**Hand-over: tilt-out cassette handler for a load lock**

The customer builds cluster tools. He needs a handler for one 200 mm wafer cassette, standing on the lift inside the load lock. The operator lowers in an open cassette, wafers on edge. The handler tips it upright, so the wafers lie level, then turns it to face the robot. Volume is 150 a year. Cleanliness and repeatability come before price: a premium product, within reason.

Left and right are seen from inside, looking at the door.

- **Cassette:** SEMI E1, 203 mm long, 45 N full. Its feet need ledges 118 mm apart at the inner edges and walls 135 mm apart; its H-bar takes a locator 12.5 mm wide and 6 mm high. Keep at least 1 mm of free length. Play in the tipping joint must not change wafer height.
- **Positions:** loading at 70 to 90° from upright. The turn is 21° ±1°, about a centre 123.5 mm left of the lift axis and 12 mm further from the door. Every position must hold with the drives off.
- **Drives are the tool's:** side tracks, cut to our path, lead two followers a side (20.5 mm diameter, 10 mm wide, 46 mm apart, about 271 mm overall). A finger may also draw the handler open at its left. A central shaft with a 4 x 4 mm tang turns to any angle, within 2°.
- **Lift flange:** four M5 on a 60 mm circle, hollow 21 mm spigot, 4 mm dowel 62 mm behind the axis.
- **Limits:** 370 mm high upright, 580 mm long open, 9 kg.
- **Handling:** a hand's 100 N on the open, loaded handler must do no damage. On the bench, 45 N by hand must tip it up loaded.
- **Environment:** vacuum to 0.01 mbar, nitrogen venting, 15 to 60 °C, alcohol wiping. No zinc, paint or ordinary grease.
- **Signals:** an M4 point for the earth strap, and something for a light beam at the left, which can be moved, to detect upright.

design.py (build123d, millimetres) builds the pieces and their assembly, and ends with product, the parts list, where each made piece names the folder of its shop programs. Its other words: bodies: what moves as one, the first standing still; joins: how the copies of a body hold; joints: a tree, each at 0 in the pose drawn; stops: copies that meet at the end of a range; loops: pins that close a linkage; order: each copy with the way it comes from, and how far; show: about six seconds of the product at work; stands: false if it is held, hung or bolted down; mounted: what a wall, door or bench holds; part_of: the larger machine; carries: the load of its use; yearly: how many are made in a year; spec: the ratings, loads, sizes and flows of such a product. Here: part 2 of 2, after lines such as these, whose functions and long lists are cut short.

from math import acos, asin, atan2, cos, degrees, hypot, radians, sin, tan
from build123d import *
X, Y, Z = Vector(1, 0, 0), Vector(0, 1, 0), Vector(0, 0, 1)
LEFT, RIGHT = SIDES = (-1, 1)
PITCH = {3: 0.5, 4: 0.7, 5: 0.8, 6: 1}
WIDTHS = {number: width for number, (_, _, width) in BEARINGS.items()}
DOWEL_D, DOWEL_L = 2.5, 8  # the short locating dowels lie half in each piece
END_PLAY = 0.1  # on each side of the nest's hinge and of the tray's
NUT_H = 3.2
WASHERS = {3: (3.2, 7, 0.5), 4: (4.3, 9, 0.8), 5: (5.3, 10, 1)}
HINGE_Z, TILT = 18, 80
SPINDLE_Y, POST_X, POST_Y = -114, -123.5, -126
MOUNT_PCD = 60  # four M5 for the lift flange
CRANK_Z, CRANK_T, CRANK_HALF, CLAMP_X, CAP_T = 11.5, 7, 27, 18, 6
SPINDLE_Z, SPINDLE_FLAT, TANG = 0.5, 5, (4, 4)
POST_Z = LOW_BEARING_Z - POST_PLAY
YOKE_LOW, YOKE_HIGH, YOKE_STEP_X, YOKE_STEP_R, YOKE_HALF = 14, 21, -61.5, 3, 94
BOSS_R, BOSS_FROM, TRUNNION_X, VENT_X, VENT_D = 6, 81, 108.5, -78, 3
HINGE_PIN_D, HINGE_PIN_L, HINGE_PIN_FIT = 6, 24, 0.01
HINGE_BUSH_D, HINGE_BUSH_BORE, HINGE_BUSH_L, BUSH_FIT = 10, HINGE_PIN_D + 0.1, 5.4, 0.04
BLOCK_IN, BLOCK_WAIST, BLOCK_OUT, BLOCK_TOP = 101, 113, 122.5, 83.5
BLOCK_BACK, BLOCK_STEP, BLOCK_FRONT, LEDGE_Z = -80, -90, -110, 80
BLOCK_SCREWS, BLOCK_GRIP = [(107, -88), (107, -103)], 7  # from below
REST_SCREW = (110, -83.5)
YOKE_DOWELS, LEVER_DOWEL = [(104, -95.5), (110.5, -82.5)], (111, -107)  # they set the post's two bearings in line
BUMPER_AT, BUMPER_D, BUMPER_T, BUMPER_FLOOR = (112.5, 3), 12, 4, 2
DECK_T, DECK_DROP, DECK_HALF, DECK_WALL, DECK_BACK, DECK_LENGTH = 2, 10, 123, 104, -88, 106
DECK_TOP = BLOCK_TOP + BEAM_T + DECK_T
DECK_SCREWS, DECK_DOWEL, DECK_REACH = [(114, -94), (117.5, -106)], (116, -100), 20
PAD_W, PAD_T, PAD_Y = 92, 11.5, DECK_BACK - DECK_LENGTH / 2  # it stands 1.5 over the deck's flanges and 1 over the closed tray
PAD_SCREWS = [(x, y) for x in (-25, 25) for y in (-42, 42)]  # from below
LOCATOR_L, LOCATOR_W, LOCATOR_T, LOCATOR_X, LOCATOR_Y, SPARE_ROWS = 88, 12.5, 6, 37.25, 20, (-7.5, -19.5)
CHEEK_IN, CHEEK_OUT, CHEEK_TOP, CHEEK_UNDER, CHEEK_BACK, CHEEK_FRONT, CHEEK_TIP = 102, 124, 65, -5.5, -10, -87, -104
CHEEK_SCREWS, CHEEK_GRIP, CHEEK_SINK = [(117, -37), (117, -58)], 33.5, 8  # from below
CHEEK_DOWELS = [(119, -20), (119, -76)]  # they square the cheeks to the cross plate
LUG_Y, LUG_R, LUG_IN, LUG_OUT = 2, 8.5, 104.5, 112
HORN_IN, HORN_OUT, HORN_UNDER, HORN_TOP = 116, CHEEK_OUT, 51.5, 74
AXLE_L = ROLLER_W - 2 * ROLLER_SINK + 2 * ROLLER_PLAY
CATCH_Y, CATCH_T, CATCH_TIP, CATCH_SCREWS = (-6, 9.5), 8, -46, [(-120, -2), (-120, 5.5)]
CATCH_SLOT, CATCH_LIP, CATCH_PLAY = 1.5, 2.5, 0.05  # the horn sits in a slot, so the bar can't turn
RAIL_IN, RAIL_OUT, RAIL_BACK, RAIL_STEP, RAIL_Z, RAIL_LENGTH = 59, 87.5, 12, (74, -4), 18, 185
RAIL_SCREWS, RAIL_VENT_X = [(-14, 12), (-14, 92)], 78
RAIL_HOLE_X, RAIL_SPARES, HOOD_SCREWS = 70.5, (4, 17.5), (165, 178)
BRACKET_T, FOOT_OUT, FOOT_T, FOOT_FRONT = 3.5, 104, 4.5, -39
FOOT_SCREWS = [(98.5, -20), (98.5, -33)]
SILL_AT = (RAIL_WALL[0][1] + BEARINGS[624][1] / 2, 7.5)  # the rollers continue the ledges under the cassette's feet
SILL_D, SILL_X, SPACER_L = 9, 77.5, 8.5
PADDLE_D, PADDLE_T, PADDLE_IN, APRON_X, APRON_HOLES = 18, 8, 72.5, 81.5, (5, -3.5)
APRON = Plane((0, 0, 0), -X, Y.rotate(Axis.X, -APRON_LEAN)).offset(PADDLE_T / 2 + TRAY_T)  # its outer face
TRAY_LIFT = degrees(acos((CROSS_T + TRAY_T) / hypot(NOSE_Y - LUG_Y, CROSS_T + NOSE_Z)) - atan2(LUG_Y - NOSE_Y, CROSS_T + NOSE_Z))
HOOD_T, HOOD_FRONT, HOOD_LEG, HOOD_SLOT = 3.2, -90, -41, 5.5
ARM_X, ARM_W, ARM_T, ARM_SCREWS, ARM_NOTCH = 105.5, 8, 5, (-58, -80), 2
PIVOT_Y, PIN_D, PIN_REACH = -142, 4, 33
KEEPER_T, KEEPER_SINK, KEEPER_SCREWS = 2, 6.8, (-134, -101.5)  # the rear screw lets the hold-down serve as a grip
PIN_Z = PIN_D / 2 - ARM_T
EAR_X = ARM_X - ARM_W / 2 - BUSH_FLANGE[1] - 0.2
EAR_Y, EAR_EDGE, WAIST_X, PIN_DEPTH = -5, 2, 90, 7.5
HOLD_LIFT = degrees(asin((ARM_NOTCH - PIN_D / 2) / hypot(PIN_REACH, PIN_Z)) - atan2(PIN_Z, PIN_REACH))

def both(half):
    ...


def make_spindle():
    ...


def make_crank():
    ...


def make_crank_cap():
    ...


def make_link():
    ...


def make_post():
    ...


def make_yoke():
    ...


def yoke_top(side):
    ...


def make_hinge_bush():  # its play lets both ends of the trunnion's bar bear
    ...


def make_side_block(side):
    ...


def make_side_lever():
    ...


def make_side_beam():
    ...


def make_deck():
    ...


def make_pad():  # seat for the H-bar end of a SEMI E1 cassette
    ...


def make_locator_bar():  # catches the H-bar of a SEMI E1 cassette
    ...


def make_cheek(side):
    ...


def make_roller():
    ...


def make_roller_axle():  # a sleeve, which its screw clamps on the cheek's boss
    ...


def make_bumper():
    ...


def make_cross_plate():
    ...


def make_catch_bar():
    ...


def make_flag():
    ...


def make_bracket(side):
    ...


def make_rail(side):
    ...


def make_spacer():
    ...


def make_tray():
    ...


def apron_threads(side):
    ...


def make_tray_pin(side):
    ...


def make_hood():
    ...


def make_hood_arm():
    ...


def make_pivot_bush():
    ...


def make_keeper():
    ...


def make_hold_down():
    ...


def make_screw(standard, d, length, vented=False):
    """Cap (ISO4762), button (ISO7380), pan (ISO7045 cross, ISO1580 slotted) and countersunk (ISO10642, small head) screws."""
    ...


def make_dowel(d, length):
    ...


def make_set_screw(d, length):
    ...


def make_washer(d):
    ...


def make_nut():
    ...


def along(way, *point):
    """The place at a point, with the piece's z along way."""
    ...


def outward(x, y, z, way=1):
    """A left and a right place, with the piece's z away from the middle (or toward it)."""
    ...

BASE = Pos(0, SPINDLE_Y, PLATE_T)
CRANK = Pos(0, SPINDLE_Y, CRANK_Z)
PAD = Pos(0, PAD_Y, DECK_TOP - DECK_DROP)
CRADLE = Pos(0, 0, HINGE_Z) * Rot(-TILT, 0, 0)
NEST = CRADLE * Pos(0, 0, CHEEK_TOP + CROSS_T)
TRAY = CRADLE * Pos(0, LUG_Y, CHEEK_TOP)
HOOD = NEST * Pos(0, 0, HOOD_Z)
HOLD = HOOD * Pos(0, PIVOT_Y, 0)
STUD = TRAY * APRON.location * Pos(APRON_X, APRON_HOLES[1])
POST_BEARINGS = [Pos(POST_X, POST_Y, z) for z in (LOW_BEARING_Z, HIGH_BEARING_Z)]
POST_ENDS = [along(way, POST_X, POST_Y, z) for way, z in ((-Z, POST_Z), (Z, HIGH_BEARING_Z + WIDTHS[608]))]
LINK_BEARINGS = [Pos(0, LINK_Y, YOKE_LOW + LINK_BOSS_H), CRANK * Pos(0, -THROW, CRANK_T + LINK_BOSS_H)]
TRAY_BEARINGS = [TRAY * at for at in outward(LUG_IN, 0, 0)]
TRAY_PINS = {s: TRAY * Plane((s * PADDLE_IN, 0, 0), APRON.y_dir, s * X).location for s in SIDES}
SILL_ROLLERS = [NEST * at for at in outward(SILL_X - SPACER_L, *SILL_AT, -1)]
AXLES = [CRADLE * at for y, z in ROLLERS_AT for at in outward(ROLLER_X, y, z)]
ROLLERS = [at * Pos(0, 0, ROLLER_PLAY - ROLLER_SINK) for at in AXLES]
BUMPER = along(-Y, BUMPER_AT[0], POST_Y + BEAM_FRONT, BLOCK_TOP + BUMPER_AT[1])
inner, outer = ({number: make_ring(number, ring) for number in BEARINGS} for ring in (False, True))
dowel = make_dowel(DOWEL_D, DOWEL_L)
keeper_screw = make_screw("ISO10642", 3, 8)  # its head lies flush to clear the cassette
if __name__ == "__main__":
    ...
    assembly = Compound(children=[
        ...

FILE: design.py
        BASE * Rot(180, 0, 0) * outer[6901],  # Spindle bearing outer-1
        Pos(0, SPINDLE_Y, SPINDLE_Z) * make_spindle(),  # Spindle-1
        CRANK * make_crank(),  # Crank-1
        CRANK * Pos(0, SPINDLE_FLAT, CRANK_T / 2) * Rot(-90, 0, 0) * make_crank_cap(),  # Crank cap-1
        *[CRANK * along(Y, s * CLAMP_X, SPINDLE_FLAT + CAP_T, CRANK_T / 2) * make_screw("ISO4762", 3, 16) for s in SIDES],  # Clamp screw
        LINK_BEARINGS[0] * make_link(),  # Link-1
        *[at * inner[624] for at in LINK_BEARINGS],  # Link bearing inner
        *[at * outer[624] for at in LINK_BEARINGS],  # Link bearing outer
        *[at * Pos(0, 0, WIDTHS[624]) * make_screw("ISO7045", 4, 12) for at in LINK_BEARINGS],  # Link screw
        Pos(POST_X, POST_Y, POST_Z) * make_post(),  # Post-1
        *[at * inner[608] for at in POST_BEARINGS],  # Post bearing inner
        *[at * outer[608] for at in POST_BEARINGS],  # Post bearing outer
        *[at * make_washer(5) for at in POST_ENDS],  # Post washer
        *[at * Pos(0, 0, WASHERS[5][2]) * make_screw("ISO7380", 5, 10, vented=True) for at in POST_ENDS],  # Post screw
        Location() * make_yoke(),  # Yoke-1
        *[at * make_dowel(HINGE_PIN_D, HINGE_PIN_L) for at in outward(TRUNNION_X + HINGE_BUSH_L, 0, HINGE_Z, -1)],  # Hinge pin
        *[Pos(-x, y, YOKE_HIGH - DOWEL_L / 2) * dowel for x, y in YOKE_DOWELS],  # Yoke dowel
        Location() * make_side_block(LEFT),  # Left side block-1
        Location() * make_side_block(RIGHT),  # Right side block-1
        *[along(-Z, s * x, y, yoke_top(s) - BLOCK_GRIP) * make_screw("ISO4762", 6, 20, vented=True) for s in SIDES for x, y in BLOCK_SCREWS],  # Block screw
        *[Pos(s * REST_SCREW[0], REST_SCREW[1], LEDGE_Z) * make_screw("ISO4762", 3, 6, vented=True) for s in SIDES],  # Rest screw
        Pos(0, POST_Y, BLOCK_TOP) * make_side_lever(),  # Side lever-1
        Pos(0, POST_Y, BLOCK_TOP) * make_side_beam(),  # Side beam-1
        *[along(-Z, s * DECK_DOWEL[0], DECK_DOWEL[1], DECK_TOP) * make_dowel(DOWEL_D, DECK_REACH) for s in SIDES],  # Block dowel
        Pos(-LEVER_DOWEL[0], LEVER_DOWEL[1], BLOCK_TOP - DOWEL_L / 2) * dowel,  # Lever dowel-1
        Pos(0, DECK_BACK, DECK_TOP) * make_deck(),  # Deck-1
        *[Pos(x, y, DECK_TOP) * make_screw("small head", 4, DECK_REACH, vented=True) for x, y in both(DECK_SCREWS)],  # Deck screw
        PAD * make_pad(),  # Pad-1
        *[PAD * along(-Z, x, y, -DECK_T) * make_screw("ISO7380", 3, 8, vented=True) for x, y in PAD_SCREWS],  # Pad screw
        PAD * Pos(0, LOCATOR_Y, PAD_T) * make_locator_bar(),  # Locator bar-1
        *[PAD * Pos(s * LOCATOR_X, LOCATOR_Y, PAD_T + LOCATOR_T) * make_screw("ISO10642", 4, 12, vented=True) for s in SIDES],  # Locator screw
        CRADLE * make_cheek(LEFT),  # Left cheek-1
        CRADLE * make_cheek(RIGHT),  # Right cheek-1
        *[CRADLE * at * make_hinge_bush() for at in outward(TRUNNION_X + END_PLAY, 0, 0)],  # Hinge bush
        *[at * make_roller() for at in ROLLERS],  # Roller
        *[at * make_roller_axle() for at in AXLES],  # Roller axle
        *[at * Pos(0, 0, AXLE_L) * make_screw("ISO7380", 5, 12, vented=True) for at in AXLES],  # Roller screw
        BUMPER * make_bumper(),  # Bumper-1
        BUMPER * Pos(0, 0, BUMPER_FLOOR) * make_screw("ISO7380", 3, 8, vented=True),  # Bumper screw-1
        *[CRADLE * Pos(x, y, CHEEK_TOP - DOWEL_L / 2) * dowel for x, y in both(CHEEK_DOWELS)],  # Cheek dowel
        NEST * make_cross_plate(),  # Cross plate-1
        *[CRADLE * along(-Z, x, y, CHEEK_TOP - CHEEK_GRIP) * make_screw("ISO4762", 4, 40, vented=True) for x, y in both(CHEEK_SCREWS)],  # Cheek screw
        CRADLE * Pos(0, 0, HORN_UNDER + CATCH_SLOT) * make_catch_bar(),  # Catch bar-1
        *[CRADLE * along(-Z, x, y, HORN_UNDER + CATCH_SLOT - CATCH_T) * make_screw("ISO4762", 4, 14, vented=True) for x, y in CATCH_SCREWS],  # Catch screw
        CRADLE * Pos(-HORN_IN, 0, CHEEK_TOP) * make_flag(),  # Flag-1
        CRADLE * along(-X, -HORN_OUT, LUG_Y, CHEEK_TOP) * make_screw("ISO4762", 3, 12),  # Flag screw-1
        TRAY * make_tray(),  # Tray-1
        TRAY_PINS[LEFT] * make_tray_pin(LEFT),  # Left tray pin-1
        TRAY_PINS[RIGHT] * make_tray_pin(RIGHT),  # Right tray pin-1
        *[at * inner[686] for at in TRAY_BEARINGS],  # Tray bearing inner
        *[at * outer[686] for at in TRAY_BEARINGS],  # Tray bearing outer
        *[TRAY * APRON.location * Pos(-s * APRON_X, v) * make_screw("ISO7380", 3, 8)
          for s in SIDES for v, d in zip(APRON_HOLES, apron_threads(s)) if d == 3],  # Apron screw
        STUD * Pos(0, 0, 12) * make_set_screw(4, 20),  # Stud-1
        *[STUD * Pos(0, 0, NUT_H + k * WASHERS[4][2]) * make_washer(4) for k in range(2)],  # Stud washer
        *[STUD * Pos(0, 0, z) * make_nut() for z in (0, NUT_H + 2 * WASHERS[4][2])],  # Stud nut
        NEST * make_bracket(LEFT),  # Left bracket-1
        NEST * make_bracket(RIGHT),  # Right bracket-1
        *[NEST * Pos(x, y, FOOT_T) * make_washer(4) for x, y in both(FOOT_SCREWS)],  # Foot washer
        *[NEST * Pos(x, y, FOOT_T + WASHERS[4][2]) * make_screw("ISO4762", 4, 12, vented=True) for x, y in both(FOOT_SCREWS)],  # Foot screw
        *[NEST * at * make_spacer() for at in outward(SILL_X, *SILL_AT, -1)],  # Spacer
        *[at * inner[624] for at in SILL_ROLLERS],  # Sill roller inner
        *[at * outer[624] for at in SILL_ROLLERS],  # Sill roller outer
        *[at * Pos(0, 0, WIDTHS[624]) * make_screw("ISO7045", 4, 25) for at in SILL_ROLLERS],  # Sill screw
        NEST * Pos(0, 0, RAIL_Z) * make_rail(LEFT),  # Left rail-1
        NEST * Pos(0, 0, RAIL_Z) * make_rail(RIGHT),  # Right rail-1
        *[NEST * along(s * X, s * (RAIL_OUT + BRACKET_T), y, RAIL_Z + z) * make_screw("ISO4762", 3, 12)
          for s in SIDES for y, z in RAIL_SCREWS],  # Rail screw
        HOOD * make_hood(),  # Hood-1
        *[NEST * along(Y, s * RAIL_HOLE_X, RAIL_BACK + HOOD_T, RAIL_Z + z) * make_screw("ISO1580", 3, 8, vented=True)
          for s in SIDES for z in HOOD_SCREWS],  # Hood screw
        *[HOOD * Pos(s * ARM_X, 0, 0) * make_hood_arm() for s in SIDES],  # Hood arm
        *[HOLD * at * make_pivot_bush() for at in outward(ARM_X + ARM_W / 2, 0, 0, -1)],  # Pivot bush
        *[HOOD * Pos(s * ARM_X, y, HOOD_T) * make_washer(3) for s in SIDES for y in ARM_SCREWS],  # Arm washer
        *[HOOD * Pos(s * ARM_X, y, HOOD_T + WASHERS[3][2]) * make_screw("ISO4762", 3, 8) for s in SIDES for y in ARM_SCREWS],  # Arm screw
        *[HOOD * Pos(s * ARM_X, 0, -ARM_T) * make_keeper() for s in SIDES],  # Keeper
        *[HOOD * along(-Z, s * ARM_X, KEEPER_SCREWS[0], -ARM_T - KEEPER_T) * keeper_screw for s in SIDES],  # Keeper screw
        *[HOOD * along(-Z, s * ARM_X, KEEPER_SCREWS[1], -ARM_T - KEEPER_T) * keeper_screw for s in SIDES],  # Rear keeper screw
        HOLD * make_hold_down(),  # Hold down-1
        *[HOLD * at * make_dowel(PIN_D, 16) for at in outward(EAR_X - PIN_DEPTH, 0, 0)],  # Pivot dowel
        *[HOLD * at * make_dowel(PIN_D, 24) for at in outward(WAIST_X - PIN_DEPTH, PIN_REACH, PIN_Z)],  # Limit dowel
    ])

ALUMINIUM, BAR, SHEET = "aluminium 6061-T6", "stainless steel 303", "stainless steel 304"
MADE = {
    (ALUMINIUM, "aluminium"): ["Round plate", "Base", "Link", "Yoke", "Left side block", "Right side block", "Side lever", "Side beam",
                               "Pad", "Left cheek", "Right cheek", "Cross plate", "Left bracket", "Right bracket", "Hood arm"],
    (ALUMINIUM, "black anodised"): ["Crank", "Crank cap"],
    (ALUMINIUM, "nickel"): ["Left rail", "Right rail", "Hold down"],
    ("aluminium 5052-H32", "nickel"): ["Hood"],
    (BAR, "stainless steel"): ["Spindle", "Post", "Locator bar", "Roller axle", "Catch bar", "Left tray pin", "Right tray pin", "Spacer"],
    (SHEET, "stainless steel"): ["Retainer", "Deck", "Flag", "Tray", "Keeper"],
    ("PEEK ESD", "black plastic"): ["Roller", "Bumper", "Hinge bush", "Pivot bush"],
}
BOUGHT = {
    "blackened steel": {
        "Base screw": "ISO4762 M5x25", "Earth screw": "ISO4762 M5x10 vented", "Link screw": "ISO7045 M4x12",
        "Post screw": "ISO7380 M5x10 vented", "Rest screw": "ISO4762 M3x6 vented", "Locator screw": "ISO10642 M4x12 vented",
        "Roller screw": "ISO7380 M5x12 vented", "Flag screw": "ISO4762 M3x12", "Apron screw": "ISO7380 M3x8",
        "Foot screw": "ISO4762 M4x12 vented", "Rail screw": "ISO4762 M3x12", "Arm screw": "ISO4762 M3x8",
        "Keeper screw": "ISO10642 M3x8", "Bumper screw": "ISO7380 M3x8 vented"},
    "stainless steel": {
        "Earth washer": "ISO7089 M5", "Post washer": "ISO7089 M5", "Retainer screw": "ISO7380 M3x8", "Clamp screw": "ISO4762 M3x16",
        "Block screw": "ISO4762 M6x20 vented", "Pad screw": "ISO7380 M3x8 vented", "Cheek screw": "ISO4762 M4x40 vented",
        "Catch screw": "ISO4762 M4x14 vented", "Stud": "ISO4026 M4x20", "Stud washer": "ISO7089 M4", "Stud nut": "ISO4032 M4",
        "Foot washer": "ISO7089 M4", "Sill screw": "ISO7045 M4x25", "Arm washer": "ISO7089 M3", "Rear keeper screw": "ISO10642 M3x8",
        "Hinge pin": "ISO2338 6x24"},
}
ORDERED = {  # standard sizes in a vacuum version
    "stainless 440C, shielded, with PFPE vacuum grease": {
        f"{name} {ring}": f"BEARING {number}" for ring in ("inner", "outer") for name, number in [
            ("Spindle bearing", 6901), ("Link bearing", 624), ("Post bearing", 608), ("Tray bearing", 686), ("Sill roller", 624)]},
    "stainless, with a vent flat": {  # the flat is left undrawn
        f"{name} dowel": f"ISO2338 {size}" for name, size in [
            ("Block", "2.5x20"), ("Yoke", "2.5x8"), ("Lever", "2.5x8"), ("Cheek", "2.5x8"), ("Pivot", "4x16"), ("Limit", "4x24")]},
}
UP, BACK = Z.rotate(Axis.X, -TILT), Y.rotate(Axis.X, -TILT)  # the open nest's own axes
HANDS = [(1, "Left", -X), (2, "Right", X)]
CHEEK_PINS = {"Right": ["Cheek dowel-1", "Cheek dowel-2"], "Left": ["Cheek dowel-3", "Cheek dowel-4"]}


def copies(name, count):
    return [f"{name}-{k + 1}" for k in range(count)]


def rings(name, k):
    return [f"{name} inner-{k}", f"{name} outer-{k}"]


def put(names, way=None, travel=50):
    return {"put": [names] if isinstance(names, str) else names, **({"from": way, "travel": travel} if way else {})}


def hinge(name, on, moves, place, axis, **more):
    return {"name": name, "type": "hinge", "on": on, "moves": moves, "at": place.position, "axis": axis, **more}


product = {
    "name": "200 mm wafer cassette handler",
    "yearly": 150,
    "part_of": "load lock of a wafer cluster tool",
    "stands": False,
    "mounted": ["Round plate-1"],
    "pieces": {
        **{name: {"folder": name.lower().replace(" ", "_"), "material": material, "finish": finish}
           for (material, finish), names in MADE.items() for name in names},
        **{name: {"bought": size, "finish": finish} for finish, parts in BOUGHT.items() for name, size in parts.items()},
        **{name: {"bought": size, "finish": "stainless steel", "ordered": how} for how, parts in ORDERED.items() for name, size in parts.items()},
        **{name: {"bought": size, "finish": "blackened steel", "material": SHEET, "grams": grams,
                  "threads": [{"male": True, "d": d, "pitch": PITCH[d], "from": [0, 0, start], "to": [0, 0, end]}]}
           for name, size, grams, d, start, end in [("Deck screw", "small-head countersunk cross-recess screw M4x20, vented", 2, 4, -1.5, -DECK_REACH),
                                                    ("Hood screw", "slotted pan head screw M3x8, vented", 0.7, 3, 0, -8)]},
    },
    "bodies": {
        "base": ["Round plate-1", "Base-1", "Post-1"],
        "crank": ["Spindle-1", "Spindle bearing inner-1", "Crank-1", "Crank cap-1", *copies("Clamp screw", 2), "Link bearing inner-2", "Link screw-2"],
        "link": ["Link-1", *copies("Link bearing outer", 2)],
        "yoke": ["Yoke-1", "Left side block-1", "Right side block-1", "Side lever-1", "Side beam-1", "Deck-1", "Pad-1", "Locator bar-1",
                 "Bumper-1", "Bumper screw-1", "Lever dowel-1", "Link bearing inner-1", "Link screw-1",
                 *[c for name in ("Block screw", "Deck screw", "Pad screw") for c in copies(name, 4)],
                 *[c for name in ("Post bearing outer", "Hinge pin", "Yoke dowel", "Rest screw", "Block dowel",
                                  "Locator screw") for c in copies(name, 2)]],
        "nest": ["Cross plate-1", "Hood-1", "Catch bar-1", "Flag-1", "Flag screw-1",
                 *[f"{hand} {name}-1" for _, hand, _ in HANDS for name in ("cheek", "bracket", "rail")],
                 *[c for name in ("Cheek screw", "Foot washer", "Foot screw", "Rail screw", "Hood screw", "Arm washer", "Arm screw",
                                  "Cheek dowel", "Roller axle", "Roller screw") for c in copies(name, 4)],
                 *[c for name in ("Hinge bush", "Tray bearing outer", "Pivot bush", "Catch screw", "Spacer",
                                  "Sill roller inner", "Sill screw", "Hood arm", "Keeper", "Keeper screw", "Rear keeper screw")
                   for c in copies(name, 2)]],
        "tray": ["Tray-1", "Left tray pin-1", "Right tray pin-1", *copies("Tray bearing inner", 2), *copies("Apron screw", 3),
                 "Stud-1", *copies("Stud washer", 2), *copies("Stud nut", 2)],
        "hold-down": ["Hold down-1", *copies("Pivot dowel", 2), *copies("Limit dowel", 2)],
        **{f"roller {k}": [f"Roller-{k}"] for k in (1, 2, 3, 4)},
        **{f"sill roller {k}": [f"Sill roller outer-{k}"] for k in (1, 2)},
    },
    "joins": [  # the hinge bushes are also shut in between the yoke and the cheeks
        ["Post-1", "Base-1", "press"], ["Spindle bearing inner-1", "Spindle-1", "press"], ["Spindle bearing outer-1", "Round plate-1", "press"],
        ["Crank cap-1", "Spindle-1", "clamp"],
        ["Post bearing outer-1", "Yoke-1", "press"], ["Post bearing outer-2", "Side lever-1", "press"],
        ["Lever dowel-1", "Left side block-1", "press"],
        *[[name, f"{hand} cheek-1", "press"] for hand, names in CHEEK_PINS.items() for name in names],
        *[[f"{name}-{k}", seat, "press"] for k, hand, _ in HANDS for name, seat in [
            ("Link bearing outer", "Link-1"), ("Hinge pin", "Yoke-1"), ("Yoke dowel", "Yoke-1"), ("Block dowel", f"{hand} side block-1"),
            ("Hinge bush", f"{hand} cheek-1"), ("Tray bearing outer", f"{hand} cheek-1"),
            ("Pivot bush", f"Hood arm-{k}"), ("Pivot dowel", "Hold down-1"), ("Limit dowel", "Hold down-1")]],
    ],
    "joints": [
        hinge("drive", "base", "crank", CRANK, Z),  # turned and held by the host's shaft
        hinge("crank pin", "crank", "link", LINK_BEARINGS[1], Z),
        hinge("swivel", "base", "yoke", POST_BEARINGS[0], Z),  # crank and link limit it to 21 degrees, so it lists no range
        hinge("tilt", "yoke", "nest", CRADLE, X, range=[0, TILT]),  # the host's tracks lead it by the four rollers; its weight holds it at either stop
        hinge("tray", "nest", "tray", TRAY, -X, range=[0, TRAY_LIFT]),  # it floats under the brackets' noses, and its weight lays it back
        hinge("hold-down", "nest", "hold-down", HOLD, X, range=[0, HOLD_LIFT]),  # the seated cassette lifts it
        *[hinge(f"roller {k}", "nest", f"roller {k}", at, X) for k, at in enumerate(ROLLERS, 1)],
        *[hinge(f"sill roller {k}", "nest", f"sill roller {k}", at, X) for k, at in enumerate(SILL_ROLLERS, 1)],
    ],
    "loops": [{"between": ["link", "yoke"], "at": LINK_BEARINGS[0].position, "axis": Z}],
    "stops": [
        {"joint": "tilt", "at": 0, "between": ["Left cheek-1", "Yoke-1"]},
        {"joint": "tilt", "at": TILT, "between": ["Cross plate-1", "Rest screw-1"]},
        {"joint": "tray", "at": 0, "between": ["Tray-1", "Cross plate-1"]},
        {"joint": "tray", "at": TRAY_LIFT, "between": ["Tray-1", "Left bracket-1"]},
        {"joint": "hold-down", "at": 0, "between": ["Limit dowel-1", "Keeper-1"]},
        {"joint": "hold-down", "at": HOLD_LIFT, "between": ["Limit dowel-1", "Hood arm-1"]},
    ],
    "order": [
        put("Round plate-1"),
        {"group": "spindle", "steps": [put("Spindle-1"), put(rings("Spindle bearing", 1), Z)]}, put("@spindle", Z),
        put("Retainer-1", Z), put(copies("Retainer screw", 4), Z),
        put("Crank-1", Z), put("Crank cap-1", Y), put(copies("Clamp screw", 2), Y),
        {"group": "base", "steps": [put("Base-1"), put("Post-1", Z), put("Earth washer-1", -Z), put("Earth screw-1", -Z)]},
        put("@base", Z), put(copies("Base screw", 4), Z),
        {"group": "yoke", "steps": [
            put("Yoke-1"), put(rings("Post bearing", 1), -Z), put(copies("Yoke dowel", 2), Z), *[put(f"Hinge pin-{k}", out) for k, _, out in HANDS]]},
        put("@yoke", -Z), put("Post washer-1", -Z), put("Post screw-1", -Z),
        {"group": "left block", "steps": [put("Left side block-1"), put(["Block dowel-1", "Lever dowel-1", "Rest screw-1"], Z)]},
        {"group": "right block", "steps": [put("Right side block-1"), put(["Block dowel-2", "Rest screw-2"], Z)]},
        put("@left block", Z, 100), put("@right block", Z, 100), put(copies("Block screw", 4), -Z),
        {"group": "link", "steps": [put("Link-1"), put(rings("Link bearing", 1), -Z), put(rings("Link bearing", 2), -Z)]},
        put("@link", Z, 100), put(copies("Link screw", 2), Z, 100),
        {"group": "lever", "steps": [put("Side lever-1"), put(rings("Post bearing", 2), -Z)]},
        {"group": "beam", "steps": [put("Side beam-1"), put("Bumper-1", -Y), put("Bumper screw-1", -Y)]},
        {"group": "deck", "steps": [
            put("Deck-1"), put("Pad-1", Z), put(copies("Pad screw", 4), -Z), put("Locator bar-1", Z), put(copies("Locator screw", 2), Z)]},
        put("@lever", Z), put("@beam", Z), put("@deck", Z), put(copies("Deck screw", 4), Z), put("Post washer-2", Z), put("Post screw-2", Z),
        *[step for k, hand, out in HANDS for step in (
            {"group": f"cheek {k}", "steps": [
                put(f"{hand} cheek-1"), put(f"Hinge bush-{k}", -out), put(rings("Tray bearing", k), -out), put(CHEEK_PINS[hand], UP),
                *[put([f"{name}-{k}", f"{name}-{k + 2}"], out) for name in ("Roller axle", "Roller", "Roller screw")],
                put(f"{hand} tray pin-1", -out)]},
            put(f"@cheek {k}", out))],
        put("Cross plate-1", UP), put(copies("Cheek screw", 4), -UP, 90),
        put("Tray-1", APRON.y_dir.rotate(Axis.X, -TILT)),
        *[put(names, STUD.z_axis.direction)
          for names in (copies("Apron screw", 3), "Stud-1", "Stud nut-1", *copies("Stud washer", 2), "Stud nut-2")],
        put("Catch bar-1", BACK), put(copies("Catch screw", 2), -UP, 20), put("Flag-1", BACK), put("Flag screw-1", -X),
        *[step for k, hand, out in HANDS for step in (
            {"group": f"guide {k}", "steps": [
                put(f"{hand} bracket-1"), put(f"Spacer-{k}", -out), put(rings("Sill roller", k), -out), put(f"Sill screw-{k}", -out),
                put(f"{hand} rail-1", -out), put([f"Rail screw-{2 * k - 1}", f"Rail screw-{2 * k}"], out)]},
            put(f"@guide {k}", UP))],
        put(copies("Foot washer", 4), UP), put(copies("Foot screw", 4), UP),
        {"group": "hood", "steps": [
            put("Hold down-1"),
            *[step for k, _, out in HANDS for step in (
                put([f"Pivot dowel-{k}", f"Limit dowel-{k}"], out),
                {"group": f"arm {k}", "steps": [put(f"Hood arm-{k}"), put(f"Pivot bush-{k}", -out)]}, put(f"@arm {k}", out))],
            put(copies("Keeper", 2), -UP), put(copies("Keeper screw", 2) + copies("Rear keeper screw", 2), -UP),
            put("Hood-1", UP), put(copies("Arm washer", 4), UP), put(copies("Arm screw", 4), UP)]},
        put("@hood", UP), put(copies("Hood screw", 4), BACK),
    ],
    "show": [
        {"move": {"tilt": TILT}, "seconds": 1.8}, {"move": {"drive": 200}, "seconds": 1.3},
        {"move": {"drive": 0}, "seconds": 1.3}, {"move": {"tilt": 0}, "seconds": 1.8},
    ],
    "carries": [{"on": ["Left rail-1", "Right rail-1"], "newtons": 45}, {"on": ["Pad-1"], "newtons": 45}],
    "spec": {
        "wafer": 200, "mbar": 0.01, "range_c": [15, 60], "watts": 0, "grams": 6300,
        "work": [{"drive": "drive", "by": "motor", "out": "swivel", "travel": 21}],  # the motor is the host's
        "loads": [{"on": "Hold down-1", "newtons": 100, "way": way} for way in (BACK, -UP)],  # a hand's full force on the grip
        "vacuum": [f"{name}-1" for names in MADE.values() for name in names],  # every copy, bought ones too, is in vacuum
        "mates": [["Round plate-1", f"PCD {MOUNT_PCD}"], ["Locator bar-1", "SEMI E1 cassette H-bar"], ["Left rail-1", "SEMI E1 cassette foot"],
                  ["Right rail-1", "SEMI E1 cassette foot"], *[[name, "host's cam track"] for name in copies("Roller", 4)]],
    },
}
